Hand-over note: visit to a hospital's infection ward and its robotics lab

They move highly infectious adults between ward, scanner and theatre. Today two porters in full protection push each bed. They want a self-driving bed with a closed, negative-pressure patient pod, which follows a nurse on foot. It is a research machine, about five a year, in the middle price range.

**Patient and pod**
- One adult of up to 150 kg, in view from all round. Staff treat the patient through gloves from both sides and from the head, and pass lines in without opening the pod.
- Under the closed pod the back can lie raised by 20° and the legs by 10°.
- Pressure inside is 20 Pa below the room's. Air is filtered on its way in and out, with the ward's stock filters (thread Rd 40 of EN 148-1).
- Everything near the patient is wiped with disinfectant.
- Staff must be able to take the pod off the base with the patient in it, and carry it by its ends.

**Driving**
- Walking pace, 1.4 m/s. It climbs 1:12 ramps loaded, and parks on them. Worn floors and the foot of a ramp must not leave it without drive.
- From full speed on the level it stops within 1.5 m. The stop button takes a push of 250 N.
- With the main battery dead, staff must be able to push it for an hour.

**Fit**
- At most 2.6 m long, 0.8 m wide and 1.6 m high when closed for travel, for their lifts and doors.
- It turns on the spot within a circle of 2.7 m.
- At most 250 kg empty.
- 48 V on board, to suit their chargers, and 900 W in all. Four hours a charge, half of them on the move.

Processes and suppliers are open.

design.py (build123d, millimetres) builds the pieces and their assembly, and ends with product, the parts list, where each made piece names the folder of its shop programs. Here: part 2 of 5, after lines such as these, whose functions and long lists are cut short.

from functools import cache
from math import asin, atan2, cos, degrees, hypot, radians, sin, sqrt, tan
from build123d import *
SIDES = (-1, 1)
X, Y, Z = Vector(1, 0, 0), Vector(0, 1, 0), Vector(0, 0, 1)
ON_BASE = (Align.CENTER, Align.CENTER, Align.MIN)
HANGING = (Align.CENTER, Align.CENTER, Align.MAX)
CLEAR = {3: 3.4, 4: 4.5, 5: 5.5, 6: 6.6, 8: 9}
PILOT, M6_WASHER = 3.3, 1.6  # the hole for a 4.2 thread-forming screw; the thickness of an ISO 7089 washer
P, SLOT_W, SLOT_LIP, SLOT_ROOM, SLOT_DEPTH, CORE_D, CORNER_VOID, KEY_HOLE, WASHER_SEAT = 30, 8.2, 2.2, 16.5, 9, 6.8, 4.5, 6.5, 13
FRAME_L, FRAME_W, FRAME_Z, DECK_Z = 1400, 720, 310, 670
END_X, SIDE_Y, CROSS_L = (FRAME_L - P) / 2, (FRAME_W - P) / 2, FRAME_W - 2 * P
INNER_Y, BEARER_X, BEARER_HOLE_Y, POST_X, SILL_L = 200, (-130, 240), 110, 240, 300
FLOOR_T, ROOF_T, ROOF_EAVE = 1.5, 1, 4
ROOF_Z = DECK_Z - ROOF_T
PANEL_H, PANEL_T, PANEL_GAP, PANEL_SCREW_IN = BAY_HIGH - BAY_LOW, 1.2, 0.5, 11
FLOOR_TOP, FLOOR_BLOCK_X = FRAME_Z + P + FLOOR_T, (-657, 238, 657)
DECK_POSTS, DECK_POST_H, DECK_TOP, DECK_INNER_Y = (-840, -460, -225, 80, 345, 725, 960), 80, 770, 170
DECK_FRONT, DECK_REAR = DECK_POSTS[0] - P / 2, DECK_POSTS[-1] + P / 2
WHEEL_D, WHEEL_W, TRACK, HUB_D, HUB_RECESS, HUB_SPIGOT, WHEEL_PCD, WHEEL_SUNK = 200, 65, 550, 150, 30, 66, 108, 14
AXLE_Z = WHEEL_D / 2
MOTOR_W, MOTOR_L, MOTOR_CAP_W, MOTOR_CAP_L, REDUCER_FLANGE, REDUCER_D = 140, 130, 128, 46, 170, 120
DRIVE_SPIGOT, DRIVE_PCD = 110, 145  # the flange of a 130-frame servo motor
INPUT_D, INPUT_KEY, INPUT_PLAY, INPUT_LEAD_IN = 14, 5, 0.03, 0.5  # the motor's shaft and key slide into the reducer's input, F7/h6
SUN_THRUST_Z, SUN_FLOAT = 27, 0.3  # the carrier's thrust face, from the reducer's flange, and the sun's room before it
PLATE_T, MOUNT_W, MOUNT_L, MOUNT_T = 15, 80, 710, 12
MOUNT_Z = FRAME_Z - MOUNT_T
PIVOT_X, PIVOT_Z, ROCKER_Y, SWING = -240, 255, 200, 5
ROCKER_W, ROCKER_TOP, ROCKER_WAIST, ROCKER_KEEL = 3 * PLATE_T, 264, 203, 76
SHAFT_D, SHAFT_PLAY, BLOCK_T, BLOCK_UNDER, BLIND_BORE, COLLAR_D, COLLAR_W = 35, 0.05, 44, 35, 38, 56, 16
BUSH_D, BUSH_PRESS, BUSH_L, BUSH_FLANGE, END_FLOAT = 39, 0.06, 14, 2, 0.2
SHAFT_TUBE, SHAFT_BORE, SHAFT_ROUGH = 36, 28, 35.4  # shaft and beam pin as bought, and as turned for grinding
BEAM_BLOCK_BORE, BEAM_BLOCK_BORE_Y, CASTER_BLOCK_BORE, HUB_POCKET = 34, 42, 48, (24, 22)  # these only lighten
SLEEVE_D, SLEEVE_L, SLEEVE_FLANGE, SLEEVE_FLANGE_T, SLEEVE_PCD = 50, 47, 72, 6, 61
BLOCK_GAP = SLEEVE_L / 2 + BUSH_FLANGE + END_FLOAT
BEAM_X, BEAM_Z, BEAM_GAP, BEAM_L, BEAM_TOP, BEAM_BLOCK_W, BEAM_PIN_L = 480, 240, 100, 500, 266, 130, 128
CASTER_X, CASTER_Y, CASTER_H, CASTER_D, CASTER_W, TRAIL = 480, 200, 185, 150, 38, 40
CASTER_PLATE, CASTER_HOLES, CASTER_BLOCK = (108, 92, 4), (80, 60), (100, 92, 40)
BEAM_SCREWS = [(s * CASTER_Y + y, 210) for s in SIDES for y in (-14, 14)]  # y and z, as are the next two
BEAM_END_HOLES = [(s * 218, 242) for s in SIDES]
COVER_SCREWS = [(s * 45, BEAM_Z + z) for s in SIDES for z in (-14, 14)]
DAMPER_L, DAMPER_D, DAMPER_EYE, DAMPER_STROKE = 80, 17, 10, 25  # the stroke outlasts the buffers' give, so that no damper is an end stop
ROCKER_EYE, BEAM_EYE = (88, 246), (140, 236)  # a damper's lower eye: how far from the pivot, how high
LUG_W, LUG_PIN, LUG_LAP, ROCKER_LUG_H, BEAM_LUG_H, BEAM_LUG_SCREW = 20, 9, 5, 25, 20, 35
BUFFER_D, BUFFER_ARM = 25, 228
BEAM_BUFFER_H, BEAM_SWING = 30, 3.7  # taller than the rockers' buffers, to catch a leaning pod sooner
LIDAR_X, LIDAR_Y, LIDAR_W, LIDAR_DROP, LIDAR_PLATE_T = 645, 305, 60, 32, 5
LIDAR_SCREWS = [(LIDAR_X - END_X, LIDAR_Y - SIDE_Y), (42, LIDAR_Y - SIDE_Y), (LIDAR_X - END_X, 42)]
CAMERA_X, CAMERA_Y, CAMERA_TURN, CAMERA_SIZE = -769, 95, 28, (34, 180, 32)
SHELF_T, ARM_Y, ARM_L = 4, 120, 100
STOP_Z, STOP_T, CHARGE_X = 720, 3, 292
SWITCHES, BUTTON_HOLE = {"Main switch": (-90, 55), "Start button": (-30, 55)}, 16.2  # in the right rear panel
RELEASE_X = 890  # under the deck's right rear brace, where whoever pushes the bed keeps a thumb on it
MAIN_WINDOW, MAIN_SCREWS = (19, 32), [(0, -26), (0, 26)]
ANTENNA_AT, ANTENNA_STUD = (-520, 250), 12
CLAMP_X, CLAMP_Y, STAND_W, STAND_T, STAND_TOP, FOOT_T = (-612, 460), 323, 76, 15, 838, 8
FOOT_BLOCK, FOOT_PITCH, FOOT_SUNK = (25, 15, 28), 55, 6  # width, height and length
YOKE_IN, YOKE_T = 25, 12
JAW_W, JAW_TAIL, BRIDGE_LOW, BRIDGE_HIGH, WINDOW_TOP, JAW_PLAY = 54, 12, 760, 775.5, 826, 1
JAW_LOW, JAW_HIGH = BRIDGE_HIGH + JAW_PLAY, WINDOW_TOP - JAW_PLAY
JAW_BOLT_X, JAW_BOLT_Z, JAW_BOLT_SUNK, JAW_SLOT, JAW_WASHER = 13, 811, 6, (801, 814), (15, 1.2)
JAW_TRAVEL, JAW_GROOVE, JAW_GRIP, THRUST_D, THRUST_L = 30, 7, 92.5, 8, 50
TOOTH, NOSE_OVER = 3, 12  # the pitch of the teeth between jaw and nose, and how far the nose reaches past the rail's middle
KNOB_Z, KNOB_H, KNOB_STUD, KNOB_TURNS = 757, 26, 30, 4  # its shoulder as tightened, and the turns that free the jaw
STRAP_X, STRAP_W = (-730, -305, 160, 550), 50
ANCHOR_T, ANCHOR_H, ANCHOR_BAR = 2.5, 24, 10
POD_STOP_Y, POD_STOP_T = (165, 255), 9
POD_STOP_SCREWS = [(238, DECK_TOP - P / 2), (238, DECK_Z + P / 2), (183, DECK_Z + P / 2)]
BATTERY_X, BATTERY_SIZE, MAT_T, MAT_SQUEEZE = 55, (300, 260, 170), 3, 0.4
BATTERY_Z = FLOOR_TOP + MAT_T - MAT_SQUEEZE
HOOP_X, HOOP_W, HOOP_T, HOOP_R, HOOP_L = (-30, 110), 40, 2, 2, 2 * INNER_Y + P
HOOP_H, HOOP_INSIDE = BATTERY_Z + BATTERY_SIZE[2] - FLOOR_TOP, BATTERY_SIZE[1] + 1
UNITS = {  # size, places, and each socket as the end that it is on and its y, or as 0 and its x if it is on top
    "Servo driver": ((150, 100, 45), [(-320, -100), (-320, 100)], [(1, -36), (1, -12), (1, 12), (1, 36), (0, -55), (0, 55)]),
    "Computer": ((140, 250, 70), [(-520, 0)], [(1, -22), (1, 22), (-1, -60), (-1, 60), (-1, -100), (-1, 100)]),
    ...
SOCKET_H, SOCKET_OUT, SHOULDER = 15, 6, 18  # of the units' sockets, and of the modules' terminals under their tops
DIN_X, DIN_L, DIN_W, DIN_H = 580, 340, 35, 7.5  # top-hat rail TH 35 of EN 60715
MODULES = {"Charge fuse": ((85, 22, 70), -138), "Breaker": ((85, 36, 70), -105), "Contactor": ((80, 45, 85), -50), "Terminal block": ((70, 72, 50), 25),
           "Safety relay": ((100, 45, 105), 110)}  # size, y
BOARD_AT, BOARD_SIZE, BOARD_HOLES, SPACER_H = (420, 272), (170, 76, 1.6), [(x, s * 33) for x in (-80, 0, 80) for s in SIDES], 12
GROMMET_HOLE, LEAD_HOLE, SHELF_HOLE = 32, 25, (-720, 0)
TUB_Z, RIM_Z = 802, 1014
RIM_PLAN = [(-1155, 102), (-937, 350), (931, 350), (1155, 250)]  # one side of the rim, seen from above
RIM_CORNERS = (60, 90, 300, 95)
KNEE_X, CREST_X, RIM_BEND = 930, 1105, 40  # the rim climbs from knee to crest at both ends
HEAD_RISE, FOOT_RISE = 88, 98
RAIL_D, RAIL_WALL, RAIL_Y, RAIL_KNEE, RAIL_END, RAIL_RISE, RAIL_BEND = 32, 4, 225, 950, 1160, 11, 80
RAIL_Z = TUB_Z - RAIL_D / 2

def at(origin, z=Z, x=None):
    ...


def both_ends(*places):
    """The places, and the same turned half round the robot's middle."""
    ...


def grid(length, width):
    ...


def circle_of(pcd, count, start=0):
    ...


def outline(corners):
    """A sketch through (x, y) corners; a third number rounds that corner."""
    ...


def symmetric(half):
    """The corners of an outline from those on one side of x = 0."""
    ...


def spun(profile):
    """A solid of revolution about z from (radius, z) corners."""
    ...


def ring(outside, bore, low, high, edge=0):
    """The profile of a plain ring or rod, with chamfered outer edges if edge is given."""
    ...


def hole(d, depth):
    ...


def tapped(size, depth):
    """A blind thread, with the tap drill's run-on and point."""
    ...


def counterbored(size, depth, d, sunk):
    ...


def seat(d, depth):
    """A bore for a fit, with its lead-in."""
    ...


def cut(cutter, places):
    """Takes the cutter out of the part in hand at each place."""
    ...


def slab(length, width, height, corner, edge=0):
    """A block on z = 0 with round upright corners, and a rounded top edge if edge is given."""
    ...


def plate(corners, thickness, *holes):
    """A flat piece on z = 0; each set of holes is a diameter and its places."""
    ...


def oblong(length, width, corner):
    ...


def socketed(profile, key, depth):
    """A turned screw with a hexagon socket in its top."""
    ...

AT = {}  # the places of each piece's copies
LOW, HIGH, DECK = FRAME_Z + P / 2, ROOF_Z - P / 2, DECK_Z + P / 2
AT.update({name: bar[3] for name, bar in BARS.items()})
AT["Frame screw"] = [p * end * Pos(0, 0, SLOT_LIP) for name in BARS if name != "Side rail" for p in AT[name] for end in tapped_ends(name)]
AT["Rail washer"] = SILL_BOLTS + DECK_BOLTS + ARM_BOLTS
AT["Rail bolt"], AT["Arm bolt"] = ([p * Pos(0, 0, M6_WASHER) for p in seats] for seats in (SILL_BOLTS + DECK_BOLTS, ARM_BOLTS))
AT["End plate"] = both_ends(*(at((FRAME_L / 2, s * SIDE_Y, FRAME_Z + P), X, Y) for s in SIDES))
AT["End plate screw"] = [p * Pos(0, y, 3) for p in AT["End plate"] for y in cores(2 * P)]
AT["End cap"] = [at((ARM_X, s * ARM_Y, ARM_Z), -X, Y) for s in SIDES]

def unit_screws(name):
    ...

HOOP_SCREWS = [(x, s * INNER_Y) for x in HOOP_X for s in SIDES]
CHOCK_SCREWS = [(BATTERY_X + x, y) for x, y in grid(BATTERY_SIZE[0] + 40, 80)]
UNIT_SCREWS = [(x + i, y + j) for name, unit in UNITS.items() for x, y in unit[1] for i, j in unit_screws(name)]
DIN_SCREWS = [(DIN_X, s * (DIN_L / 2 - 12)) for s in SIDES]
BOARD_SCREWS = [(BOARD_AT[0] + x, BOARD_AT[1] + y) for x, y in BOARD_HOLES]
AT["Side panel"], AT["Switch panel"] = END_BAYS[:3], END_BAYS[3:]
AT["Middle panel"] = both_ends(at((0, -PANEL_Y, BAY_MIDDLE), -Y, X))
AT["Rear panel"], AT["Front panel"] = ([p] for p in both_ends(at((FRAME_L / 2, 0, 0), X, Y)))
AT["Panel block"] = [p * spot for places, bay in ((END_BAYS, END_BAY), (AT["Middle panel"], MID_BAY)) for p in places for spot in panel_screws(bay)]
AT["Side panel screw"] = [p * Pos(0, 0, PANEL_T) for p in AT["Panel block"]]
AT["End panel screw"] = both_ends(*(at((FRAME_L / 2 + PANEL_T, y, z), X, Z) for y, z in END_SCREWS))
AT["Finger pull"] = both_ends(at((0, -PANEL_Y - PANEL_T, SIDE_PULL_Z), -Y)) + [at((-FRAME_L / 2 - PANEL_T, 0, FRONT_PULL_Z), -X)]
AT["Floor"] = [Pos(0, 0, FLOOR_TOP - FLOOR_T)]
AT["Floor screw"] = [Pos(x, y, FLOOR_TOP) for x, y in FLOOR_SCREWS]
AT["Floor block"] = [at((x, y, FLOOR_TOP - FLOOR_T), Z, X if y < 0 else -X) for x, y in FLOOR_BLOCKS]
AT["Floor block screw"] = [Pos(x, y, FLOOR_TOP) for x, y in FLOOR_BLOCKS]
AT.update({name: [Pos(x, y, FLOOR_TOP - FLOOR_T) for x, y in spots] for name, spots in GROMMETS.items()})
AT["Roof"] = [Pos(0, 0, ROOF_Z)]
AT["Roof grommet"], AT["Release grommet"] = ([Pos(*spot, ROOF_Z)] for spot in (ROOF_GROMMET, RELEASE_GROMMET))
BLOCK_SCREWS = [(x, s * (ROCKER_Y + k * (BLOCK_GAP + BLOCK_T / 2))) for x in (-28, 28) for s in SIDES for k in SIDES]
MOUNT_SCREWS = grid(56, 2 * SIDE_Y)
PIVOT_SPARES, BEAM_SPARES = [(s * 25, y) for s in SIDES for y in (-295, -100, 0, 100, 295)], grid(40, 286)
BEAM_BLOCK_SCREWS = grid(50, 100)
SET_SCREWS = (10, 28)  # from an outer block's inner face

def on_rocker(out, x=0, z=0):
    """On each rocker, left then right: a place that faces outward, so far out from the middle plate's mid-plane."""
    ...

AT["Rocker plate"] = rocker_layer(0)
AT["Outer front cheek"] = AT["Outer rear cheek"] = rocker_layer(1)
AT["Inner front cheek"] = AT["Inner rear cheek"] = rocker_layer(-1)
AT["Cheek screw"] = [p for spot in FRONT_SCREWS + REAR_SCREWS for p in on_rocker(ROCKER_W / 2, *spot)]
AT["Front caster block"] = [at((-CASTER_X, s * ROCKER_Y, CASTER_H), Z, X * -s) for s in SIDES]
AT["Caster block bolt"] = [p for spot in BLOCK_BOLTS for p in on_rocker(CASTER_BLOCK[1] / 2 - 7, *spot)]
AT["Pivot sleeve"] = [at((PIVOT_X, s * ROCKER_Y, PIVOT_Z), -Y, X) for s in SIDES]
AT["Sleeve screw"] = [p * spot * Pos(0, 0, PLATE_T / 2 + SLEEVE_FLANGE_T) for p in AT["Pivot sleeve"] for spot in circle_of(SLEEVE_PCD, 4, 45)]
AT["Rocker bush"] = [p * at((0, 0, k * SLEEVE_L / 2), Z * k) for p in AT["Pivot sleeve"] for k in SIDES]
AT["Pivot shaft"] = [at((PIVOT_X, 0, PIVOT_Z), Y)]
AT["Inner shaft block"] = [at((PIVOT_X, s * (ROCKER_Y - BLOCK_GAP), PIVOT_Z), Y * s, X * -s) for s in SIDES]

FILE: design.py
AT["Outer shaft block"] = [at((PIVOT_X, s * (ROCKER_Y + BLOCK_GAP), PIVOT_Z), Y * -s, X * s) for s in SIDES]
AT["Collar"] = [at((PIVOT_X, s * (ROCKER_Y - BLOCK_GAP - BLOCK_T - COLLAR_W), PIVOT_Z), Y * s, -Z) for s in SIDES]
SHAFT_R = (SHAFT_D - SHAFT_PLAY) / 2
AT["Collar screw"] = [p * at((SHAFT_R + 12, 0, COLLAR_W / 2), X) for p in AT["Collar"]]
AT["Shaft set screw"] = [at((PIVOT_X, s * (ROCKER_Y + BLOCK_GAP + y), PIVOT_Z - SHAFT_R - 16), -Z) for s in SIDES for y in SET_SCREWS]
AT["Pivot plate"] = [Pos(PIVOT_X, 0, MOUNT_Z)]
AT["Shaft block screw"] = [Pos(PIVOT_X + x, y, FRAME_Z) for x, y in BLOCK_SCREWS]
AT["Mount screw"] = [at((middle + x, y, MOUNT_Z), -Z, X) for middle in (PIVOT_X, BEAM_X) for x, y in MOUNT_SCREWS]


# ---------------------------------------------------------------- Drives and wheels: z points outward along the axle
POWER_SOCKET, CAP_SOCKETS = at((0, MOTOR_W / 2 + 22, -92), Y, X), at((0, MOTOR_CAP_W / 2 + 16, -22), Y, X)  # the cap has those of encoder and brake


def octagon(width, corner):
    half = width / 2
    return outline(symmetric([(half - corner, -half), (half, corner - half), (half, half - corner), (half - corner, half)]))


def make_motor_case():
    with BuildPart() as case:
        extrude(octagon(MOTOR_W, 12), -MOTOR_L)
        with BuildSketch(Plane.XY.offset(-12)):  # the corners are relieved behind the flange, for its screws
            with Locations(*grid(MOTOR_W, MOTOR_W)):
                RectangleRounded(58, 58, 10)
        extrude(amount=-MOTOR_L, mode=Mode.SUBTRACT)
        add(spun(ring(DRIVE_SPIGOT - 0.03, 0, -1, 5, 0.5)))
        with Locations(POWER_SOCKET):
            Box(36, 30, 24, align=HANGING)
        add(spun([(0, -MOTOR_L), (10, -MOTOR_L), (10, -126), (20, -126), (20, -114), (54, -114), (54, -14), (20, -14), (20, -2), (10, -2), (10, 5), (0, 5)]), mode=Mode.SUBTRACT)
        cut(hole(CLEAR[8], 12), circle_of(DRIVE_PCD, 4, 45))
    return case.part


def make_motor_stator():
    return spun([(31, -94), (35, -94), (35, -108, 4), (50, -108, 4), (50, -94), (54, -94), (54, -34), (50, -34), (50, -20, 4), (35, -20, 4), (35, -34), (31, -34)])


def make_motor_rotor():
    r = (INPUT_D - INPUT_PLAY) / 2
    with BuildPart() as rotor:
        add(spun([(0, -168), (4, -168), (4, -151), (8.48, -151), (8.48, -113.9), (11, -113.9), (11, -94), (30, -94), (30, -34), (11, -34), (11, -14.1), (8.48, -14.1),
                  (8.48, 6), (r, 6), (r, 30 - INPUT_LEAD_IN), (r - INPUT_LEAD_IN, 30), (0, 30)]))
        with Locations((INPUT_D / 2, 0, 19)):  # key 5 x 5 of DIN 6885
            Box(4, INPUT_KEY - INPUT_PLAY, 18)
    return rotor.part


def make_motor_bearing():  # size 6203
    return spun(ring(40, 17, 0, 12, 0.5))


def make_brake():
    return spun([(9, -22), (36, -22), (36, -16), (42, -16), (42, 0), (9, 0)])


def make_encoder():
    return spun(ring(48, 8.1, -16, 0, 1))


def make_motor_cap():
    with BuildPart() as cap:
        extrude(octagon(MOTOR_CAP_W, 36), -MOTOR_CAP_L)
        chamfer(cap.edges().group_by(Axis.Z)[0], 3)
        with Locations(CAP_SOCKETS):
            Box(30, 32, 18, align=HANGING)
        cut(hole(100, MOTOR_CAP_L - 4), [(0, 0)])
    return cap.part


HUB_IN = TRACK / 2 - WHEEL_W / 2 - ROCKER_Y - PLATE_T / 2  # from the reducer's flange to the wheel
HUB_SEAT = HUB_IN + HUB_RECESS


def make_reducer_case():
    with BuildPart() as case:
        spigot, flange, barrel = DRIVE_SPIGOT / 2 - 0.015, REDUCER_FLANGE / 2, REDUCER_D / 2
        add(spun([(16, -8), (spigot - 0.5, -8), (spigot, -7.5), (spigot, 0), (flange, 0), (flange, PLATE_T, 2), (barrel, PLATE_T), (barrel, 44, 2), (50, 44), (50, 26), (46, 26), (46, -2), (16, -2)]))
        cut(hole(CLEAR[8], PLATE_T), [p * Pos(0, 0, PLATE_T) for p in circle_of(DRIVE_PCD, 6)])
    return case.part


def make_reducer_sun():
    """The motor's shaft slides in with anti-fretting paste and drives it by the key; the shaft's end and the carrier's thrust face shut it in."""
    r, tip = INPUT_D / 2, SUN_THRUST_Z - SUN_FLOAT
    with BuildPart() as sun:
        add(spun([(r, INPUT_LEAD_IN - 7), (r + INPUT_LEAD_IN, -7), (15, -7), (15, 16), (9, 16), (9, tip), (0, tip), (0, 15.5), (r, 15.5)]))
        with Locations((r, 0, 3.5)):
            Box(4.4, INPUT_KEY, 21, mode=Mode.SUBTRACT)
    return sun.part


def make_reducer_bearing():  # a sealed crossed-roller ring
    return spun(ring(100, 70, 26, 44, 0.5))


def make_reducer_output():
    spigot, tip = HUB_SPIGOT / 2 - 0.02, HUB_IN + WHEEL_W - 1
    with BuildPart() as carrier:
        add(spun([(0, SUN_THRUST_Z), (10, SUN_THRUST_Z), (10, 17), (16, 17), (16, 0), (44, 0), (44, 25.9), (34.98, 25.9), (34.98, 44.1), (42, 44.1), (42, 46), (64, 46), (64, HUB_SEAT), (spigot, HUB_SEAT),
                  (spigot, tip - 1), (spigot - 1, tip), (24, tip), (24, tip - 4), (20, tip - 4), (20, tip), (16, tip), (16, tip - 4), (0, tip - 4)]))
        cut(hole(8, 19), [p * Pos(0, 0, HUB_SEAT) for p in circle_of(WHEEL_PCD, 5, 18)])
    return carrier.part


def make_reducer_plug():
    return socketed(ring(16, 0, 0, 4, 0.5), 5, 3)


def make_wheel_hub():
    r, bore = HUB_D / 2, HUB_SPIGOT / 2
    with BuildPart() as hub:
        add(spun([(68, 0), (r - 1, 0), (r, 1), (r, WHEEL_W - 1), (r - 1, WHEEL_W), (bore + 2, WHEEL_W), (bore, WHEEL_W - 2), (bore, HUB_RECESS + 1), (bore + 1, HUB_RECESS), (68, HUB_RECESS)]))
        cut(counterbored(8, WHEEL_W - HUB_RECESS, 24, WHEEL_SUNK), [p * Pos(0, 0, WHEEL_W) for p in circle_of(WHEEL_PCD, 5, 18)])
        cut(hole(*HUB_POCKET), [p * at((0, 0, HUB_RECESS), -Z) for p in circle_of(HUB_SPIGOT + HUB_POCKET[0] + 8, 5, 54)])
    return hub.part


def make_drive_tyre():
    bond = HUB_D / 2 + 0.05
    return spun([(bond, 0), (WHEEL_D / 2, 0, 8), (WHEEL_D / 2, WHEEL_W, 8), (bond, WHEEL_W)])


AT["Motor case"] = AT["Motor stator"] = AT["Motor rotor"] = [at((0, s * (ROCKER_Y - PLATE_T / 2), AXLE_Z), Y * s, X * -s) for s in SIDES]
AT["Motor bearing"] = [p * Pos(0, 0, z) for p in AT["Motor case"] for z in (-126, -14)]
AT["Motor cap"] = AT["Brake"] = [p * Pos(0, 0, -MOTOR_L) for p in AT["Motor case"]]
AT["Encoder"] = [p * Pos(0, 0, -22) for p in AT["Brake"]]
AT["Motor screw"] = [p * spot * at((0, 0, -12), -Z) for p in AT["Motor case"] for spot in circle_of(DRIVE_PCD, 4, 45)]
AT["Reducer case"] = AT["Reducer sun"] = AT["Reducer bearing"] = AT["Reducer output"] = [p * Pos(0, 0, PLATE_T) for p in AT["Motor case"]]
AT["Reducer plug"] = [p * Pos(0, 0, HUB_IN + WHEEL_W - 5) for p in AT["Reducer case"]]
AT["Reducer screw"] = [p * spot * Pos(0, 0, PLATE_T) for p in AT["Reducer case"] for spot in circle_of(DRIVE_PCD, 6)]
AT["Wheel hub"] = AT["Drive tyre"] = [p * Pos(0, 0, HUB_IN) for p in AT["Reducer case"]]
AT["Wheel bolt"] = [p * spot * Pos(0, 0, WHEEL_W - WHEEL_SUNK) for p in AT["Wheel hub"] for spot in circle_of(WHEEL_PCD, 5, 18)]


# ---------------------------------------------------------------- Rear beam: its plates are drawn as seen from behind
def make_beam_plate():
    end, step, under = BEAM_L / 2, CASTER_Y - CASTER_BLOCK[1] / 2, BEAM_Z - BLOCK_UNDER
    with BuildPart() as side:
        add(plate(symmetric([(step - 10, under, 8), (step, CASTER_H, 3), (end, CASTER_H, 3), (end, BEAM_TOP, 12), (70, BEAM_TOP, 10), (55, BEAM_Z + 33, 10)]), PLATE_T,
                  (CLEAR[8], BEAM_SCREWS + BEAM_END_HOLES), (6, COVER_SCREWS), (5, [(s * BEAM_EYE[0], BEAM_EYE[1]) for s in SIDES])))
        cut(seat(BUSH_D, PLATE_T), [(0, BEAM_Z, PLATE_T)])
    return side.part


def make_beam_cover():
    half = BEAM_BLOCK_W / 2
    return plate(symmetric([(half, BEAM_Z - BLOCK_UNDER, 14), (half, BEAM_Z + 31, 14)]), PLATE_T, (CLEAR[6], COVER_SCREWS), (20, [(0, BEAM_Z)]))


def make_beam_block():
    half, top = BEAM_BLOCK_W / 2, MOUNT_Z - BEAM_Z
    with BuildPart() as block:
        extrude(outline(symmetric([(half - 12, -BLOCK_UNDER), (half, 12 - BLOCK_UNDER), (half, top)])), -MOUNT_W)
        cut(seat(SHAFT_D, MOUNT_W), [(0, 0)])
        cut(hole(BEAM_BLOCK_BORE, MOUNT_W), [(s * BEAM_BLOCK_BORE_Y, 0) for s in SIDES])
        cut(tapped(8, 20), [at((y, top, x - MOUNT_W / 2), Y) for x, y in BEAM_BLOCK_SCREWS])
        cut(hole(8, BLOCK_UNDER), [at((0, -BLOCK_UNDER, s * 20 - MOUNT_W / 2), -Y) for s in SIDES])
    return block.part


def make_beam_pin():
    return spun(ring(SHAFT_D - SHAFT_PLAY, SHAFT_BORE, -BEAM_PIN_L / 2, BEAM_PIN_L / 2, 1))


def make_thrust_ring():
    return spun(ring(SLEEVE_D, SHAFT_D, 0, (BEAM_GAP - MOUNT_W) / 2 - BUSH_FLANGE - END_FLOAT, 0.5))


def make_rear_caster_block():
    with BuildPart() as block:
        Box(*CASTER_BLOCK, align=ON_BASE)
        cut(tapped(8, 16), [at(spot, -Z) for spot in grid(*CASTER_HOLES)])
        cut(hole(CASTER_BLOCK_BORE, CASTER_BLOCK[2]), [(0, 0, CASTER_BLOCK[2])])
        cut(tapped(8, 18), [at((s * BEAM_GAP / 2, y - CASTER_Y, z - CASTER_H), X * s) for s in SIDES for y, z in BEAM_SCREWS if y > 0])
    return block.part


def make_beam_mount():
    return plate(oblong(MOUNT_W, MOUNT_L, 3), MOUNT_T, (CLEAR[6], MOUNT_SCREWS), (CLEAR[8], BEAM_BLOCK_SCREWS + BEAM_SPARES), (6, [(p.position.X - BEAM_X, p.position.Y) for p in AT["Beam lug screw"]]))


def on_beam(out, y=0, z=0, way=1):
    """Before and behind the beam's middle: a place that faces outward, or with way = -1 inward."""
    return [at((BEAM_X + s * out, y, z), X * s * way, Y * s * way) for s in SIDES]


BEAM_FACE = BEAM_GAP / 2 + PLATE_T
AT["Beam plate"] = on_beam(BEAM_FACE, way=-1)
AT["Beam cover"] = on_beam(BEAM_FACE)
AT["Beam screw"] = [p for spot in BEAM_SCREWS for p in on_beam(BEAM_FACE, *spot)]
AT["Cover screw"] = [p for spot in COVER_SCREWS for p in on_beam(BEAM_FACE + PLATE_T, *spot)]
AT["Beam bush"] = on_beam(BEAM_GAP / 2, 0, BEAM_Z, -1)
AT["Thrust ring"] = on_beam(MOUNT_W / 2, 0, BEAM_Z)
AT["Beam block"] = AT["Thrust ring"][1:]
AT["Beam pin"] = [at((BEAM_X, 0, BEAM_Z), X)]
AT["Pin set screw"] = [at((BEAM_X + s * 20, 0, BEAM_Z - SHAFT_R - 16), -Z) for s in SIDES]
AT["Rear caster block"] = [Pos(BEAM_X, s * CASTER_Y, CASTER_H) for s in SIDES]
AT["Beam mount"] = [Pos(BEAM_X, 0, MOUNT_Z)]
AT["Beam block screw"] = [Pos(BEAM_X + x, y, FRAME_Z) for x, y in BEAM_BLOCK_SCREWS]

# ---------------------------------------------------------------- Casters: plate and fork hang from z = 0
CASTER_AXLE = (TRAIL, 0, CASTER_D / 2 - CASTER_H)


def make_caster_plate():
    with BuildPart() as top:
        with Locations((0, 0, -CASTER_PLATE[2])):
            add(plate(oblong(*CASTER_PLATE[:2], 10), CASTER_PLATE[2], (CLEAR[8], grid(*CASTER_HOLES))))
        add(spun([(0, -4), (36, -4), (36, -13, 3), (10, -13), (10, -23), (20, -23), (20, -27), (0, -27)]))  # upper race, king pin and lower race
    return top.part


def make_caster_fork():
    x, _, z = CASTER_AXLE
    with BuildPart() as fork:
        add(spun([(10.05, -22.9), (37, -22.9), (37, -13.05, 4), (10.05, -13.05)]))
        for y in (-27, 23):
            extrude(Plane.XZ.offset(y) * outline([(-26, -22), (x - 10, z - 14, 10), (x + 16, z - 14, 10), (x + 4, -40, 20), (24, -22)]), 4)
        with Locations(at(CASTER_AXLE, Y)):
            Cylinder(6, 66)
        for y in (-33, 27):
            with BuildSketch(Plane.XZ.offset(y)):
                with Locations((x, z)):
                    RegularPolygon(10, 6)
            extrude(amount=6)
    return fork.part


def make_caster_wheel():
    half = [(6.05, 22.7), (17, 22.7), (19, 6), (49, 6), (51, 17), (56, 17)]
    return spun(half + [(r, -z) for r, z in reversed(half)])


def make_caster_tyre():
    return spun([(56, -CASTER_W / 2), (CASTER_D / 2, -CASTER_W / 2, 14), (CASTER_D / 2, CASTER_W / 2, 14), (56, CASTER_W / 2)])


AT["Caster plate"] = AT["Caster fork"] = [Pos(x, y, CASTER_H) for x, y in grid(2 * CASTER_X, 2 * CASTER_Y)]
AT["Caster wheel"] = AT["Caster tyre"] = [p * at(CASTER_AXLE, Y) for p in AT["Caster plate"]]
AT["Caster screw"] = [p * at((x, y, -CASTER_PLATE[2]), -Z) for p in AT["Caster plate"] for x, y in grid(*CASTER_HOLES)]


# ---------------------------------------------------------------- Dampers and end stops
def damper_eye():
    return spun(ring(14, 6.1, 0.1 - DAMPER_EYE / 2, DAMPER_EYE / 2 - 0.1, 1))


def make_damper_body():
    """Its eye is at the origin, on z; the rod leaves along x."""
    with BuildPart() as body:
        add(damper_eye())
        with Locations(at((0, 0, 0), X)):
            add(spun([(0, 5), (3.5, 5), (3.5, 9), (DAMPER_D / 2, 10), (DAMPER_D / 2, 46, 2), (2.55, 46), (2.55, 40), (6.5, 40), (6.5, 36 - DAMPER_STROKE), (0, 36 - DAMPER_STROKE)]))
    return body.part


def make_damper_rod():
    piston = 36 - DAMPER_STROKE / 2
    with BuildPart() as rod:
        with Locations((DAMPER_L, 0)):
            add(damper_eye())
        with Locations(at((0, 0, 0), X)):
            add(spun([(0, piston), (6.45, piston), (6.45, piston + 4), (2.5, piston + 4), (2.5, DAMPER_L - 14), (3.5, DAMPER_L - 14), (3.5, DAMPER_L - 5), (0, DAMPER_L - 5)]))
    return rod.part


def make_damper_pin():
    """A shoulder screw; z = 0 is its shoulder."""
    return socketed([(0, -9.5), (2, -9.5), (2.5, -9), (2.5, 0), (3, 0), (3, 2 * DAMPER_EYE), (5, 2 * DAMPER_EYE), (5, 2 * DAMPER_EYE + 4.5), (0, 2 * DAMPER_EYE + 4.5)], 3, 2.5)


def make_damper_spacer():
    return spun(ring(11, 6.2, 0, DAMPER_EYE, 0.5))


# A lug laps over the rail or the mount, which keeps it from turning on its screw: where its groove starts and ends
ROCKER_LUG_GROOVE = ((P - ROCKER_W) / 2 + 0.15, -(P + ROCKER_W) / 2 - 0.15)
BEAM_LUG_GROOVE = (MOUNT_W / 2 - BEAM_FACE + 0.15, -ROCKER_W - 1)


def damper_lug(height, screw, groove):
    """The pin's axis is z, and x points up."""
    with BuildPart() as lug:
        with Locations(((height + LUG_LAP) / 2 - LUG_PIN, 0)):
            Box(height + LUG_LAP, LUG_W, ROCKER_W, align=HANGING)
        with Locations((height + LUG_LAP / 2 - LUG_PIN, 0, groove[0])):
            Box(LUG_LAP, LUG_W, groove[0] - groove[1], align=HANGING, mode=Mode.SUBTRACT)
        cut(tapped(5, 11), [(0, 0)])
        cut(counterbored(6, height, 11, 7), [at((-LUG_PIN, 0, -screw), -X)])
    return lug.part


def make_rocker_lug():
    return damper_lug(ROCKER_LUG_H, ROCKER_W / 2, ROCKER_LUG_GROOVE)


def make_beam_lug():
    return damper_lug(BEAM_LUG_H, BEAM_LUG_SCREW, BEAM_LUG_GROOVE)


def rubber_buffer(height):
    return spun([(0, -8), (3, -8), (3, 0), (BUFFER_D / 2, 0), (BUFFER_D / 2, height), (0, height)])


def make_buffer():
    return rubber_buffer(BUFFER_D)


def make_beam_buffer():
    return rubber_buffer(BEAM_BUFFER_H)


def upper_eye(lower, height, way):
    rise = height - lower.position.Z
    return at(lower.position + Z * rise + way * sqrt(DAMPER_L ** 2 - rise ** 2), Plane(lower).z_dir, Z)


LOWER_EYES = [p for k in SIDES for p in on_rocker(ROCKER_W / 2, PIVOT_X + k * ROCKER_EYE[0], ROCKER_EYE[1])] + [on_beam(BEAM_FACE, s * BEAM_EYE[0], BEAM_EYE[1])[0] for s in SIDES]
AT["Rocker lug"] = [upper_eye(p, FRAME_Z - ROCKER_LUG_H + LUG_PIN, X if p.position.X > PIVOT_X else -X) for p in LOWER_EYES[:4]]
AT["Beam lug"] = [upper_eye(p, MOUNT_Z - BEAM_LUG_H + LUG_PIN, Y * -s) for p, s in zip(LOWER_EYES[4:], SIDES)]
UPPER_EYES = AT["Rocker lug"] + AT["Beam lug"]
AT["Rocker lug screw"] = [p * at((7 - LUG_PIN, 0, -ROCKER_W / 2), -X, Y) for p in AT["Rocker lug"]]
AT["Beam lug screw"] = [p * at((7 - LUG_PIN, 0, -BEAM_LUG_SCREW), -X, Y) for p in AT["Beam lug"]]
AT["Damper pin"] = AT["Damper spacer"] = UPPER_EYES + LOWER_EYES
AT["Damper body"] = AT["Damper rod"] = [at(a.position, Plane(a).z_dir, b.position - a.position) * Pos(0, 0, 1.5 * DAMPER_EYE) for a, b in zip(UPPER_EYES, LOWER_EYES)]
AT["Buffer"] = [at((x, s * INNER_Y, FRAME_Z), -Z, X) for x in (PIVOT_X - BUFFER_ARM, PIVOT_X + BUFFER_ARM) for s in SIDES]
AT["Beam buffer"] = [at((BEAM_X + BEAM_FACE - PLATE_T / 2, s * INNER_Y, FRAME_Z), -Z, X) for s in SIDES]

# ---------------------------------------------------------------- Sensors, switches, antenna and charging socket
LIDAR_TURN = Rot(0, 0, 45)
LIDAR_FIXINGS = [at((x, s * LIDAR_W / 2, -24), Y * s) for x in (-18, 18) for s in SIDES]


def make_lidar_mount():
    """It hangs under the frame's corner; the lidar's axis is z."""
    with BuildPart() as mount:
        with Locations((0, 0, -LIDAR_PLATE_T)):
            add(plate([(-53, -53, 3), (55, -53, 3), (55, -4, 3), (-4, 55, 3), (-53, 55, 3)], LIDAR_PLATE_T, (CLEAR[5], LIDAR_SCREWS), (LEAD_HOLE, [(0, 0)])))
        with Locations(*(LIDAR_TURN * Pos(0, s * (LIDAR_W / 2 + 2)) for s in SIDES)):
            Box(LIDAR_W, 4, LIDAR_DROP + 36, align=HANGING)
        with Locations(LIDAR_TURN * Pos(LIDAR_W / 2 + 1.5, 0)):
            Box(3, LIDAR_W + 8, LIDAR_DROP - 2, align=HANGING)
        cut(hole(CLEAR[3], 4), [LIDAR_TURN * Pos(0, 0, -LIDAR_DROP) * p * Pos(0, 0, 4) for p in LIDAR_FIXINGS])
    return mount.part


def make_lidar():
    with BuildPart() as lidar:
        with Locations(at((0, 0, 0), -Z, X)):
            add(slab(LIDAR_W, LIDAR_W, 48, 5, 2))
        Box(30, 18, 10, align=ON_BASE)  # power and network sockets
        cut(hole(3, 7), LIDAR_FIXINGS)
    return lidar.part


def make_lidar_window():
    return spun([(0, -48), (25, -48), (24, -58), (18, -86, 5), (0, -86)])


CAMERA_FIXINGS = [(-8, -40), (-8, 0), (-8, 40)]  # the middle and the inner one are used


def make_camera():
    """It looks along -x and stands on z = 0."""
    depth, length, height = CAMERA_SIZE
    with BuildPart() as camera:
        with BuildSketch(Plane.YZ):
            with Locations((0, height / 2)):
                RectangleRounded(length, height, 13)
        extrude(amount=depth / 2, both=True)
        fillet(camera.edges().group_by(Axis.X)[0], 2)
        cut(spun([(0, 0), (11, 0), (8, -3), (5, -3), (3, -1.5), (0, -1)]), [at((-depth / 2, s * 64, height / 2), -X) for s in SIDES])
        cut(hole(6, 1.5), [at((-depth / 2, s * 42, height / 2), -X) for s in SIDES])
        with Locations((depth / 2 + 3, 0, height / 2)):  # USB socket
            Box(8, 28, 14)
        cut(hole(4, 8), [at(spot, -Z) for spot in CAMERA_FIXINGS])
    return camera.part


def make_camera_shelf():
    holes = [p.position for p in AT["Camera screw"]]
    back = P / 2 - END_X
    return plate([(back, -140, 3), (back, 140, 3), (-760, 140, 8), (-815, 36, 8), (-815, -36, 8), (-760, -140, 8)], SHELF_T,
                 (CLEAR[4], [(p.X, p.Y) for p in holes]), (CLEAR[6], [(-END_X, s * ARM_Y) for s in SIDES]), (GROMMET_HOLE, [SHELF_HOLE]))


def make_stop_plate():
    return plate(symmetric([(34, DECK - STOP_Z - 10, 2), (34, DECK - STOP_Z + 10, 2), (21, DECK - STOP_Z + 10, 2), (21, 19, 3)]), STOP_T,
                 (BUTTON_HOLE, [(0, 0)]), (CLEAR[5], [(s * 24, DECK - STOP_Z) for s in SIDES]))


BUTTON_BODY = [(0, -32), (7, -32), (7, -14), (8, -14), (8, 0), (10.5, 0), (10.5, 4)]
MAIN_STUDS = [Pos(0, s * 20, -60) for s in SIDES]


def make_stop_button():
    return spun(BUTTON_BODY + [(6, 4), (6, 10), (14, 10), (14, 20, 6), (0, 21)])


def make_panel_button():
    return spun(BUTTON_BODY + [(8, 4), (8, 3), (0, 3)])


def make_main_switch():
    width, length = MAIN_WINDOW
    with BuildPart() as switch:
        Box(width + 2, 64, 48, align=HANGING)
        add(slab(width, length, 7, 2, 1))
        with Locations(*MAIN_STUDS):
            Cylinder(7, 12, align=ON_BASE)
        cut(hole(3, 6), MAIN_SCREWS)
    return switch.part


def make_antenna():
    return spun([(0, -14), (ANTENNA_STUD / 2, -14), (ANTENNA_STUD / 2, 0), (25, 0), (23, 26, 8), (0, 26)])


def make_charge_socket():
    with BuildPart() as socket:
        add(plate(oblong(64, 24, 4), 2, (CLEAR[5], [(s * 25, 0) for s in SIDES])))
        add(slab(36, 28, 20, 3, 3))
        cut(hole(9, 12), [at((s * 8, 14, 10), Y) for s in SIDES])
    return socket.part


AT["Lidar mount"] = both_ends(Pos(-LIDAR_X, -LIDAR_Y, FRAME_Z))
AT["Lidar mount screw"] = [p * at((x, y, -LIDAR_PLATE_T), -Z, Y if y > 0 else X) for p in AT["Lidar mount"] for x, y in LIDAR_SCREWS]
AT["Lidar"] = AT["Lidar window"] = [p * LIDAR_TURN * Pos(0, 0, -LIDAR_DROP) for p in AT["Lidar mount"]]
AT["Lidar screw"] = [p * spot * Pos(0, 0, 4) for p in AT["Lidar"] for spot in LIDAR_FIXINGS]
AT["Camera"] = [Pos(CAMERA_X, s * CAMERA_Y, FRAME_Z) * Rot(0, 0, -s * CAMERA_TURN) for s in SIDES]
AT["Camera screw"] = [p * at((x, y, -SHELF_T), -Z) for p, s in zip(AT["Camera"], SIDES) for x, y in CAMERA_FIXINGS if s * y <= 0]
AT["Camera shelf"] = [Pos(0, 0, FRAME_Z - SHELF_T)]
AT["Shelf grommet"] = [Pos(*SHELF_HOLE, FRAME_Z - SHELF_T)]
RELEASE_Z = 2 * DECK + DECK_POST_H - STOP_Z
AT["Stop plate"] = [at((DECK_REAR, 0, STOP_Z), X, Y), at((RELEASE_X, CROSS_L / 2, RELEASE_Z), -Y, -X)]  # the second hangs on a brace, for the release switch
AT["Stop plate screw"] = [p * Pos(s * 24, DECK - STOP_Z, STOP_T) for p in AT["Stop plate"] for s in SIDES]
AT["Release switch"] = [AT["Stop plate"][1] * at((0, 0, 0), -Z, X)]
AT["Stop button"] = [at((DECK_REAR + STOP_T, 0, STOP_Z), X)]
AT["Stop button nut"] = [at((DECK_REAR, 0, STOP_Z), -X)]

AT.update({name: [AT["Switch panel"][0] * Pos(*spot, 0 if name == "Main switch" else PANEL_T)] for name, spot in SWITCHES.items()})
AT["Switch nut"] = [AT[name][0] * at((0, 0, -sheet), -Z) for name, sheet in (("Start button", PANEL_T), ("Release switch", STOP_T))]
AT["Main switch screw"] = [AT["Main switch"][0] * Pos(*spot, PANEL_T) for spot in MAIN_SCREWS]
AT["Antenna"], AT["Antenna nut"] = [Pos(*ANTENNA_AT, DECK_Z)], [at((*ANTENNA_AT, ROOF_Z), -Z)]
AT["Charge socket"] = [at((CHARGE_X, -SIDE_Y, FRAME_Z), -Z, X)]
AT["Socket screw"] = [AT["Charge socket"][0] * Pos(s * 25, 0, 2) for s in SIDES]


# ---------------------------------------------------------------- Battery and electrics
BATTERY_POLES = [Pos(BATTERY_SIZE[0] / 2 - 25, y, BATTERY_SIZE[2] + 14) for y in (-100, -50, 50)]  # charging plug, plus and minus


def make_battery():
    with BuildPart() as battery:
        add(slab(*BATTERY_SIZE, 8, 4))
        with Locations(*BATTERY_POLES):
            Cylinder(10, 14, align=HANGING)
    return battery.part


def make_battery_mat():
    return plate(oblong(BATTERY_SIZE[0] - 10, BATTERY_SIZE[1] - 10, 8), MAT_T)


def make_battery_hoop():
    inside, outer = HOOP_INSIDE / 2, HOOP_R + HOOP_T
    under = symmetric([(inside, HOOP_H, HOOP_R), (inside, 0, outer), (HOOP_L / 2, 0)][::-1])
    over = symmetric([(HOOP_L / 2, HOOP_T), (inside + HOOP_T, HOOP_T, HOOP_R), (inside + HOOP_T, HOOP_H + HOOP_T, outer)])
    with BuildPart() as hoop:
        extrude(Plane.XZ * outline(under + over[::-1]), HOOP_W / 2, both=True)
        cut(hole(CLEAR[6], HOOP_T), [(s * INNER_Y, 0, HOOP_T) for s in SIDES])
    return hoop.part


CHOCK = (40, 5, 120)  # leg, wall, length


def make_battery_chock():
    leg, t, length = CHOCK
    with BuildPart() as angle:
        extrude(Plane.XZ * outline([(0, 0), (leg, 0), (leg, t), (t, t), (t, leg), (0, leg)]), length / 2, both=True)
        cut(hole(CLEAR[6], t), [(x - BATTERY_X - BATTERY_SIZE[0] / 2, y, t) for x, y in CHOCK_SCREWS[2:]])
    return angle.part


def unit_sockets(name):
    """Their mouths, facing out."""
    (length, _, height), _, sockets = UNITS[name]
    return [at((end * (length / 2 + SOCKET_OUT), along, SOCKET_H), X * end, Y) if end else at((along, 0, height + SOCKET_OUT), Z, Y) for end, along in sockets]


def make_unit(name):
    """A cased electronic unit with cooling ribs, sockets, and threads in its base."""
    length, width, height = UNITS[name][0]
    with BuildPart() as unit:
        add(slab(length, width, height, 4))
        with Locations((0, 0, height)):
            with GridLocations(1, 12, 1, int(width / 12) - 1):
                Box(length, 6, height / 6, align=HANGING, mode=Mode.SUBTRACT)
        with Locations(*unit_sockets(name)):
            Box(18, 14, 3 * SOCKET_OUT, align=HANGING)
        cut(hole(4, 9), [at(spot, -Z) for spot in unit_screws(name)])
    return unit.part


def make_din_rail():
    under = symmetric([(DIN_W / 2, DIN_H - 1), (13.5, DIN_H - 1), (13.5, 0)])
    over = symmetric([(DIN_W / 2, DIN_H), (12.5, DIN_H), (12.5, 1)])
    with BuildPart() as rail:
        extrude(Plane.XZ * outline(under + over[::-1]), DIN_L / 2, both=True)
        cut(hole(CLEAR[4], 1), [(0, y, 1) for _, y in DIN_SCREWS])
    return rail.part


def make_module(name):
    """A device that grips the top-hat rail, with its terminals on two shoulders; z = 0 is the rail's top."""
    length, width, height = MODULES[name][0]
    foot = [(DIN_W / 2, 0), (DIN_W / 2, -1), (15.5, -1), (15.5, -4), (length / 2, -4)]
    with BuildPart() as module:
        extrude(Plane.XZ * outline(symmetric(foot + [(length / 2, height - SHOULDER), (22, height - SHOULDER), (22, height, 2)])), width / 2, both=True)
    return module.part


def make_power_board():
    return plate(oblong(*BOARD_SIZE[:2], 2), BOARD_SIZE[2], (3.2, BOARD_HOLES))


AT["Battery"] = [Pos(BATTERY_X, 0, BATTERY_Z)]
AT["Battery mat"] = [Pos(BATTERY_X, 0, FLOOR_TOP)]
AT["Battery hoop"] = [at((x, 0, FLOOR_TOP), Z, Y) for x in HOOP_X]
AT["Hoop screw"] = [Pos(x, y, FLOOR_TOP + HOOP_T) for x, y in HOOP_SCREWS]
AT["Battery chock"] = [at((BATTERY_X + s * BATTERY_SIZE[0] / 2, 0, FLOOR_TOP), Z, X * s) for s in SIDES]
AT["Chock screw"] = [at((x, y, FLOOR_TOP + CHOCK[1]), Z, Y) for x, y in CHOCK_SCREWS]
AT.update({name: [Pos(x, y, FLOOR_TOP) for x, y in unit[1]] for name, unit in UNITS.items()})
AT["Unit screw"] = [at((x, y, FLOOR_TOP - FLOOR_T), -Z) for x, y in UNIT_SCREWS]
AT["Top-hat rail"] = [Pos(DIN_X, 0, FLOOR_TOP)]
AT["Top-hat screw"] = [Pos(x, y, FLOOR_TOP + 1) for x, y in DIN_SCREWS]
AT["Top-hat nut"] = [at((x, y, FLOOR_TOP - FLOOR_T), -Z) for x, y in DIN_SCREWS]
AT.update({name: [Pos(DIN_X, y, FLOOR_TOP + DIN_H)] for name, (_, y) in MODULES.items()})
AT["Power board"] = [Pos(*BOARD_AT, FLOOR_TOP + SPACER_H)]
AT["Board spacer"] = [Pos(x, y, FLOOR_TOP) for x, y in BOARD_SCREWS]
AT["Spacer screw"] = [at((x, y, FLOOR_TOP - FLOOR_T), -Z) for x, y in BOARD_SCREWS]
AT["Board screw"] = [Pos(x, y, FLOOR_TOP + SPACER_H + BOARD_SIZE[2]) for x, y in BOARD_SCREWS]

# ---------------------------------------------------------------- What holds the pod on the deck
STAND_Z = DECK_Z + P + FOOT_T
STAND_LEGS = [s * (STAND_W / 2 - 7) for s in SIDES]
STAND_SCREWS = [(x, y) for y in (0, YOKE_IN) for x in STAND_LEGS]
FOOT_SCREWS, TOE_SCREW = [(k * FOOT_PITCH, CLAMP_Y - SIDE_Y) for k in (-1, 0, 1)], (0, CLAMP_Y - DECK_INNER_Y)
JAW_BOLTS = [at((s * JAW_BOLT_X, JAW_BOLT_SUNK - JAW_TAIL, JAW_BOLT_Z), -Y, X) for s in SIDES]
THRUST_Z = KNOB_Z + KNOB_STUD + THRUST_D / 2
JAW_REACH = CLAMP_Y - RAIL_Y
JAW_THROAT = JAW_REACH - RAIL_D / 2 - 1


def make_clamp_foot():
    """It spans from the deck's outer rail to the inner one, so that the clamp's pull twists neither."""
    half, back, toe = FOOT_PITCH + FOOT_BLOCK[2] / 2, YOKE_IN + 11, TOE_SCREW[1] + 12
    return plate(symmetric([(half, CLAMP_Y - SIDE_Y - 13, 3), (half, -14, 3), (STAND_W / 2 + 4, back, 3), (24, back, 6), (12, toe, 6)]), FOOT_T, (CLEAR[6], STAND_SCREWS + FOOT_SCREWS + [TOE_SCREW]))


def make_foot_block():
    width, height, length = FOOT_BLOCK
    with BuildPart() as block:
        Box(length, width, height, align=ON_BASE)
        cut(counterbored(6, height, 11, FOOT_SUNK), [(0, 0, height)])
    return block.part


def clamp_frame(thickness):
    """As seen from outside: the jaw's window, and under the bridge that of the knob."""
    with BuildPart() as frame:
        with BuildSketch():
            add(outline(symmetric([(24, BRIDGE_LOW, 4), (24, STAND_Z), (STAND_W / 2, STAND_Z), (STAND_W / 2, STAND_TOP, 3)])))
            add(outline(symmetric([(JAW_W / 2 + 0.5, BRIDGE_HIGH, 2), (JAW_W / 2 + 0.5, WINDOW_TOP, 2)])), mode=Mode.SUBTRACT)
        extrude(amount=thickness / 2, both=True)
        cut(tapped(6, 14), [at((x, STAND_Z, 0), -Y) for x in STAND_LEGS])
    return frame.part


def make_clamp_stand():
    with BuildPart() as stand:
        add(clamp_frame(STAND_T))
        cut(hole(8, BRIDGE_HIGH - BRIDGE_LOW), [at((0, BRIDGE_LOW, 0), -Y)])
    return stand.part


def make_clamp_yoke():  # behind the stand
    return clamp_frame(YOKE_T)


def jaw_teeth(low):
    """The (y, z) corners of the toothed face between jaw and nose, from the top down to low."""
    return [(JAW_THROAT - TOOTH / 2 * (k % 2), JAW_HIGH - k * TOOTH / 2) for k in range(int(2 * (JAW_HIGH - low) / TOOTH) + 1)]


def make_clamp_jaw():
    """A lever that slides toward the pod's rail, at +y, and rocks on its ridge under the yoke. The knob's stud enters its pocket and lifts its tail by the thrust pin:
    1.5 N m give 940 N there and 320 N on the rail, and the play in the windows takes up 2 either way at the nose.
    Backed out of the pocket, the stud runs in a groove that ends the jaw's travel. The slots set the nose's height, tooth by tooth."""
    stud, teeth, (slot_low, slot_high) = 8.2, jaw_teeth(THRUST_Z), JAW_SLOT
    with BuildPart() as jaw:
        extrude(Plane.YZ * outline([(-JAW_TAIL, JAW_LOW), (-JAW_TAIL, JAW_HIGH), *teeth, (teeth[-1][0], JAW_LOW)]), JAW_W / 2, both=True)
        extrude(Plane.XZ * outline(symmetric([(JAW_W / 2, JAW_LOW, 2), (JAW_W / 2, JAW_HIGH, 2)])), JAW_REACH, both=True, mode=Mode.INTERSECT)
        extrude(Plane.YZ * Pos(YOKE_IN, 0) * outline(symmetric([(8, JAW_HIGH), (4, WINDOW_TOP)])), JAW_W / 2 - 2, both=True)
        for width, depth in ((JAW_WASHER[0] + 1, JAW_BOLT_SUNK), (CLEAR[5], JAW_TAIL + JAW_REACH)):
            with BuildSketch(Plane.XZ.offset(JAW_TAIL)):
                with Locations(*[(s * JAW_BOLT_X, (slot_low + slot_high) / 2) for s in SIDES]):
                    SlotCenterToCenter(slot_high - slot_low, width, rotation=90)
            extrude(amount=-depth, mode=Mode.SUBTRACT)
        with BuildSketch(Plane.XY.offset(JAW_LOW)):
            with Locations((0, JAW_TRAVEL / 2)):
                RectangleRounded(CLEAR[8], JAW_TRAVEL + stud, 3)
        extrude(amount=JAW_GROOVE, mode=Mode.SUBTRACT)
        cut(slab(CLEAR[8], stud, THRUST_Z - JAW_LOW, 3), [(0, 0, JAW_LOW)])
        cut(hole(THRUST_D + 0.1, JAW_W), [at((JAW_W / 2, 0, THRUST_Z), X)])
    return jaw.part


def make_clamp_nose():
    """Its slant rides up onto the rail."""
    teeth, tip = jaw_teeth(TUB_Z), JAW_REACH + NOSE_OVER
    with BuildPart() as nose:
        extrude(Plane.YZ * outline([*teeth, (teeth[-1][0], TUB_Z), (JAW_REACH + 3, TUB_Z), (tip, TUB_Z + 5), (tip, JAW_HIGH, 4)]), JAW_W / 2, both=True)
        extrude(Plane.XZ * outline(symmetric([(JAW_W / 2, JAW_LOW), (JAW_W / 2, JAW_HIGH, 2)])), -tip, mode=Mode.INTERSECT)
        cut(hole(CLEAR[5], JAW_TAIL + tip), JAW_BOLTS)
        for bolt in JAW_BOLTS:
            extrude(Plane(bolt).offset(-JAW_GRIP) * outline(symmetric([(0.5, -4.8), (4.2, -2.6), (4.2, P)])), -5.2, mode=Mode.SUBTRACT)
    return nose.part


def make_star_knob():
    with BuildPart() as knob:
        add(spun([(0, -KNOB_STUD), (3, -KNOB_STUD), (4, 1 - KNOB_STUD), (4, 0), (9, 0), (9, 10), (20, 13), (20, KNOB_H, 4), (0, KNOB_H)]))
        cut(hole(12, 30), [p * Pos(0, 0, 30) for p in circle_of(44, 6)])
    return knob.part


def make_strap_anchor():
    """It stands on the deck's inner rail, with its eye toward +y."""
    inner = P / 2 - ANCHOR_T
    with BuildPart() as anchor:
        extrude(Plane.YZ * outline([(-inner, 0), (P / 2, 0, 2 * ANCHOR_T), (P / 2, ANCHOR_H), (inner, ANCHOR_H), (inner, ANCHOR_T, ANCHOR_T), (-inner, ANCHOR_T)]), STRAP_W / 2 + 7, both=True)
        with Locations((0, P / 2, ANCHOR_H - ANCHOR_BAR)):
            Box(STRAP_W + 2, 4 * ANCHOR_T, 6, align=HANGING, mode=Mode.SUBTRACT)
        cut(hole(CLEAR[6], ANCHOR_T), [(0, 0, ANCHOR_T)])
    return anchor.part


def make_strap():
    """A loop round the pod's rail and its anchor's bar, on the right-hand side, with its cam buckle."""
    rail, bar = Vector(RAIL_Y, RAIL_Z), Vector(DECK_INNER_Y + (P - ANCHOR_T) / 2, DECK_Z + P + ANCHOR_H - ANCHOR_BAR / 2)
    with BuildPart() as strap:
        with BuildSketch(Plane.YZ):
            for grow, mode in ((1.6, Mode.ADD), (0, Mode.SUBTRACT)):
                r, wide, high = RAIL_D / 2 + grow, ANCHOR_T / 2 + grow, ANCHOR_BAR / 2 + grow
                corners = [bar + Vector(-wide, high), bar + Vector(-wide, -high), bar + Vector(wide, -high)]
                touch = [rail + (c - rail).normalized().rotate(Axis.Z, way * 78) * r for c, way in ((corners[2], 1), (corners[0], -1))]
                add(outline([(p.X, p.Y) for p in corners + touch]), mode=mode)
                with Locations(rail):
                    Circle(r, mode=mode)
        extrude(amount=STRAP_W / 2, both=True)
        with Locations(Plane.YZ.location * at((corners[2] + touch[0]) / 2, Z, touch[0] - corners[2]) * Pos(0, -6.5)):
            Box(44, 12, STRAP_W + 4)
    return strap.part


def make_right_pod_stop():
    """As seen from behind; its saddle lies on the last cross rail and holds the pod's rail sideways."""
    inner, outer = POD_STOP_Y
    with BuildPart() as stop:
        add(plate([(inner, DECK_Z - 6, 3), (outer, DECK_Z - 6, 3), (outer, TUB_Z - 6), (inner, TUB_Z - 6)], POD_STOP_T, (CLEAR[6], POD_STOP_SCREWS)))
        extrude(outline([(inner, DECK_TOP), (outer, DECK_TOP), (outer, TUB_Z - 6), (inner, TUB_Z - 6)]), -P)
        with Locations((RAIL_Y, DECK_TOP + P)):
            Box(RAIL_D + 1, 2 * P, 4 * P, mode=Mode.SUBTRACT)
    return stop.part


def make_left_pod_stop():
    return mirror(make_right_pod_stop(), Plane.YZ)


CLAMPS = [at((x, s * CLAMP_Y, 0), Z, X * -s) for x in CLAMP_X for s in SIDES]
AT["Clamp jaw"] = AT["Clamp nose"] = CLAMPS
AT["Clamp foot"] = [p * Pos(0, 0, DECK_Z + P) for p in CLAMPS]
AT["Clamp stand"], AT["Clamp yoke"] = ([p * Pos(0, y) * Plane.XZ.location for p in CLAMPS] for y in (0, YOKE_IN))
AT["Thrust pin"] = [p * at((-THRUST_L / 2, 0, THRUST_Z), X) for p in CLAMPS]
AT["Jaw washer"] = [p * spot for p in CLAMPS for spot in JAW_BOLTS]
AT["Jaw bolt"] = [p * Pos(0, 0, JAW_WASHER[1]) for p in AT["Jaw washer"]]
AT["Jaw nut"] = [p * at((0, 0, -JAW_GRIP), -Z, Y) for p in AT["Jaw washer"]]
AT["Clamp knob"] = [p * at((0, 0, KNOB_Z), -Z, Y) for p in CLAMPS]  # the middle foot screw and its key pass between two lobes
AT["Stand screw"] = [p * at((x, y, DECK_Z + P), -Z) for p in CLAMPS for x, y in STAND_SCREWS]
AT["Foot block"] = [p * Pos(x, y, STAND_Z) for p in CLAMPS for x, y in FOOT_SCREWS]
AT["Foot screw"] = [p * Pos(0, 0, FOOT_BLOCK[1] - FOOT_SUNK) for p in AT["Foot block"]]
AT["Toe screw"] = [p * Pos(*TOE_SCREW, STAND_Z) for p in CLAMPS]
AT["Strap"] = [at((x, 0, 0), Z, X * s) for x in STRAP_X for s in SIDES]
AT["Strap anchor"] = [p * Pos(0, DECK_INNER_Y, DECK_Z + P) for p in AT["Strap"]]
AT["Anchor screw"] = [p * Pos(0, 0, ANCHOR_T) for p in AT["Strap anchor"]]
AT["Left pod stop"] = AT["Right pod stop"] = [at((DECK_REAR, 0, 0), X, Y)]
AT["Pod stop washer"] = [at((DECK_REAR + POD_STOP_T, s * y, z), X, Y) for s in SIDES for y, z in POD_STOP_SCREWS]
AT["Pod stop screw"] = [p * Pos(0, 0, M6_WASHER) for p in AT["Pod stop washer"]]

# Each of these screws ends in a slot nut, so far under its head; the deck's bolts pass the roof as well
GRIPS = {6: {"Rail bolt": P - SLOT_DEPTH + M6_WASHER, "Arm bolt": P - SLOT_DEPTH + M6_WASHER + SHELF_T, "Floor screw": FLOOR_T, "Hoop screw": FLOOR_T + HOOP_T, "Chock screw": FLOOR_T + CHOCK[1],
             "Mount screw": MOUNT_T, "Rocker lug screw": ROCKER_LUG_H - 7, "Buffer": 0, "Beam buffer": 0, "Foot screw": FOOT_T + FOOT_BLOCK[1] - FOOT_SUNK, "Toe screw": FOOT_T,
             "Pod stop screw": POD_STOP_T + M6_WASHER, "Anchor screw": ANCHOR_T},
         5: {"End panel screw": PANEL_T, "Lidar mount screw": LIDAR_PLATE_T, "Stop plate screw": STOP_T, "Socket screw": 2}}
AT.update({f"Slot nut M{size}": [p * Pos(0, 0, -grip - ROOF_T * (name == "Rail bolt" and p.position.Z > DECK_Z)) for name, grip in grips.items() for p in AT[name]]
           for size, grips in GRIPS.items()})


# ---------------------------------------------------------------- Tub and hood
def mirrored(half):
    """A closed outline from its points on one side of y = 0."""
    return [(x, -y) for x, y in half] + list(reversed(half))


def rim_height(x):
    share = min(max((abs(x) - KNEE_X) / (CREST_X - KNEE_X), 0), 1)
    return RIM_Z + share * (HEAD_RISE if x < 0 else FOOT_RISE)


def rim_corners(inset):
    """The corners of the rim's outline, moved inward."""
    ring = [Vector(p) for p in mirrored(RIM_PLAN)]
    inward = [Z.cross(b - a).normalized() for a, b in zip(ring, ring[1:] + ring[:1])]
    return [p + (inward[k - 1] + inward[k]) * (inset / (1 + inward[k - 1].dot(inward[k]))) for k, p in enumerate(ring)]


def rim_outline(inset):
    return outline([(p.X, p.Y, r - inset) for p, r in zip(rim_corners(inset), RIM_CORNERS + RIM_CORNERS[::-1])])


def rim_prism(inset, draft=0):
    below = RIM_Z - TUB_Z + 50
    return extrude(Plane.XY.offset(RIM_Z - below) * rim_outline(inset - below * tan(radians(draft))), 720, taper=draft, mode=Mode.PRIVATE)
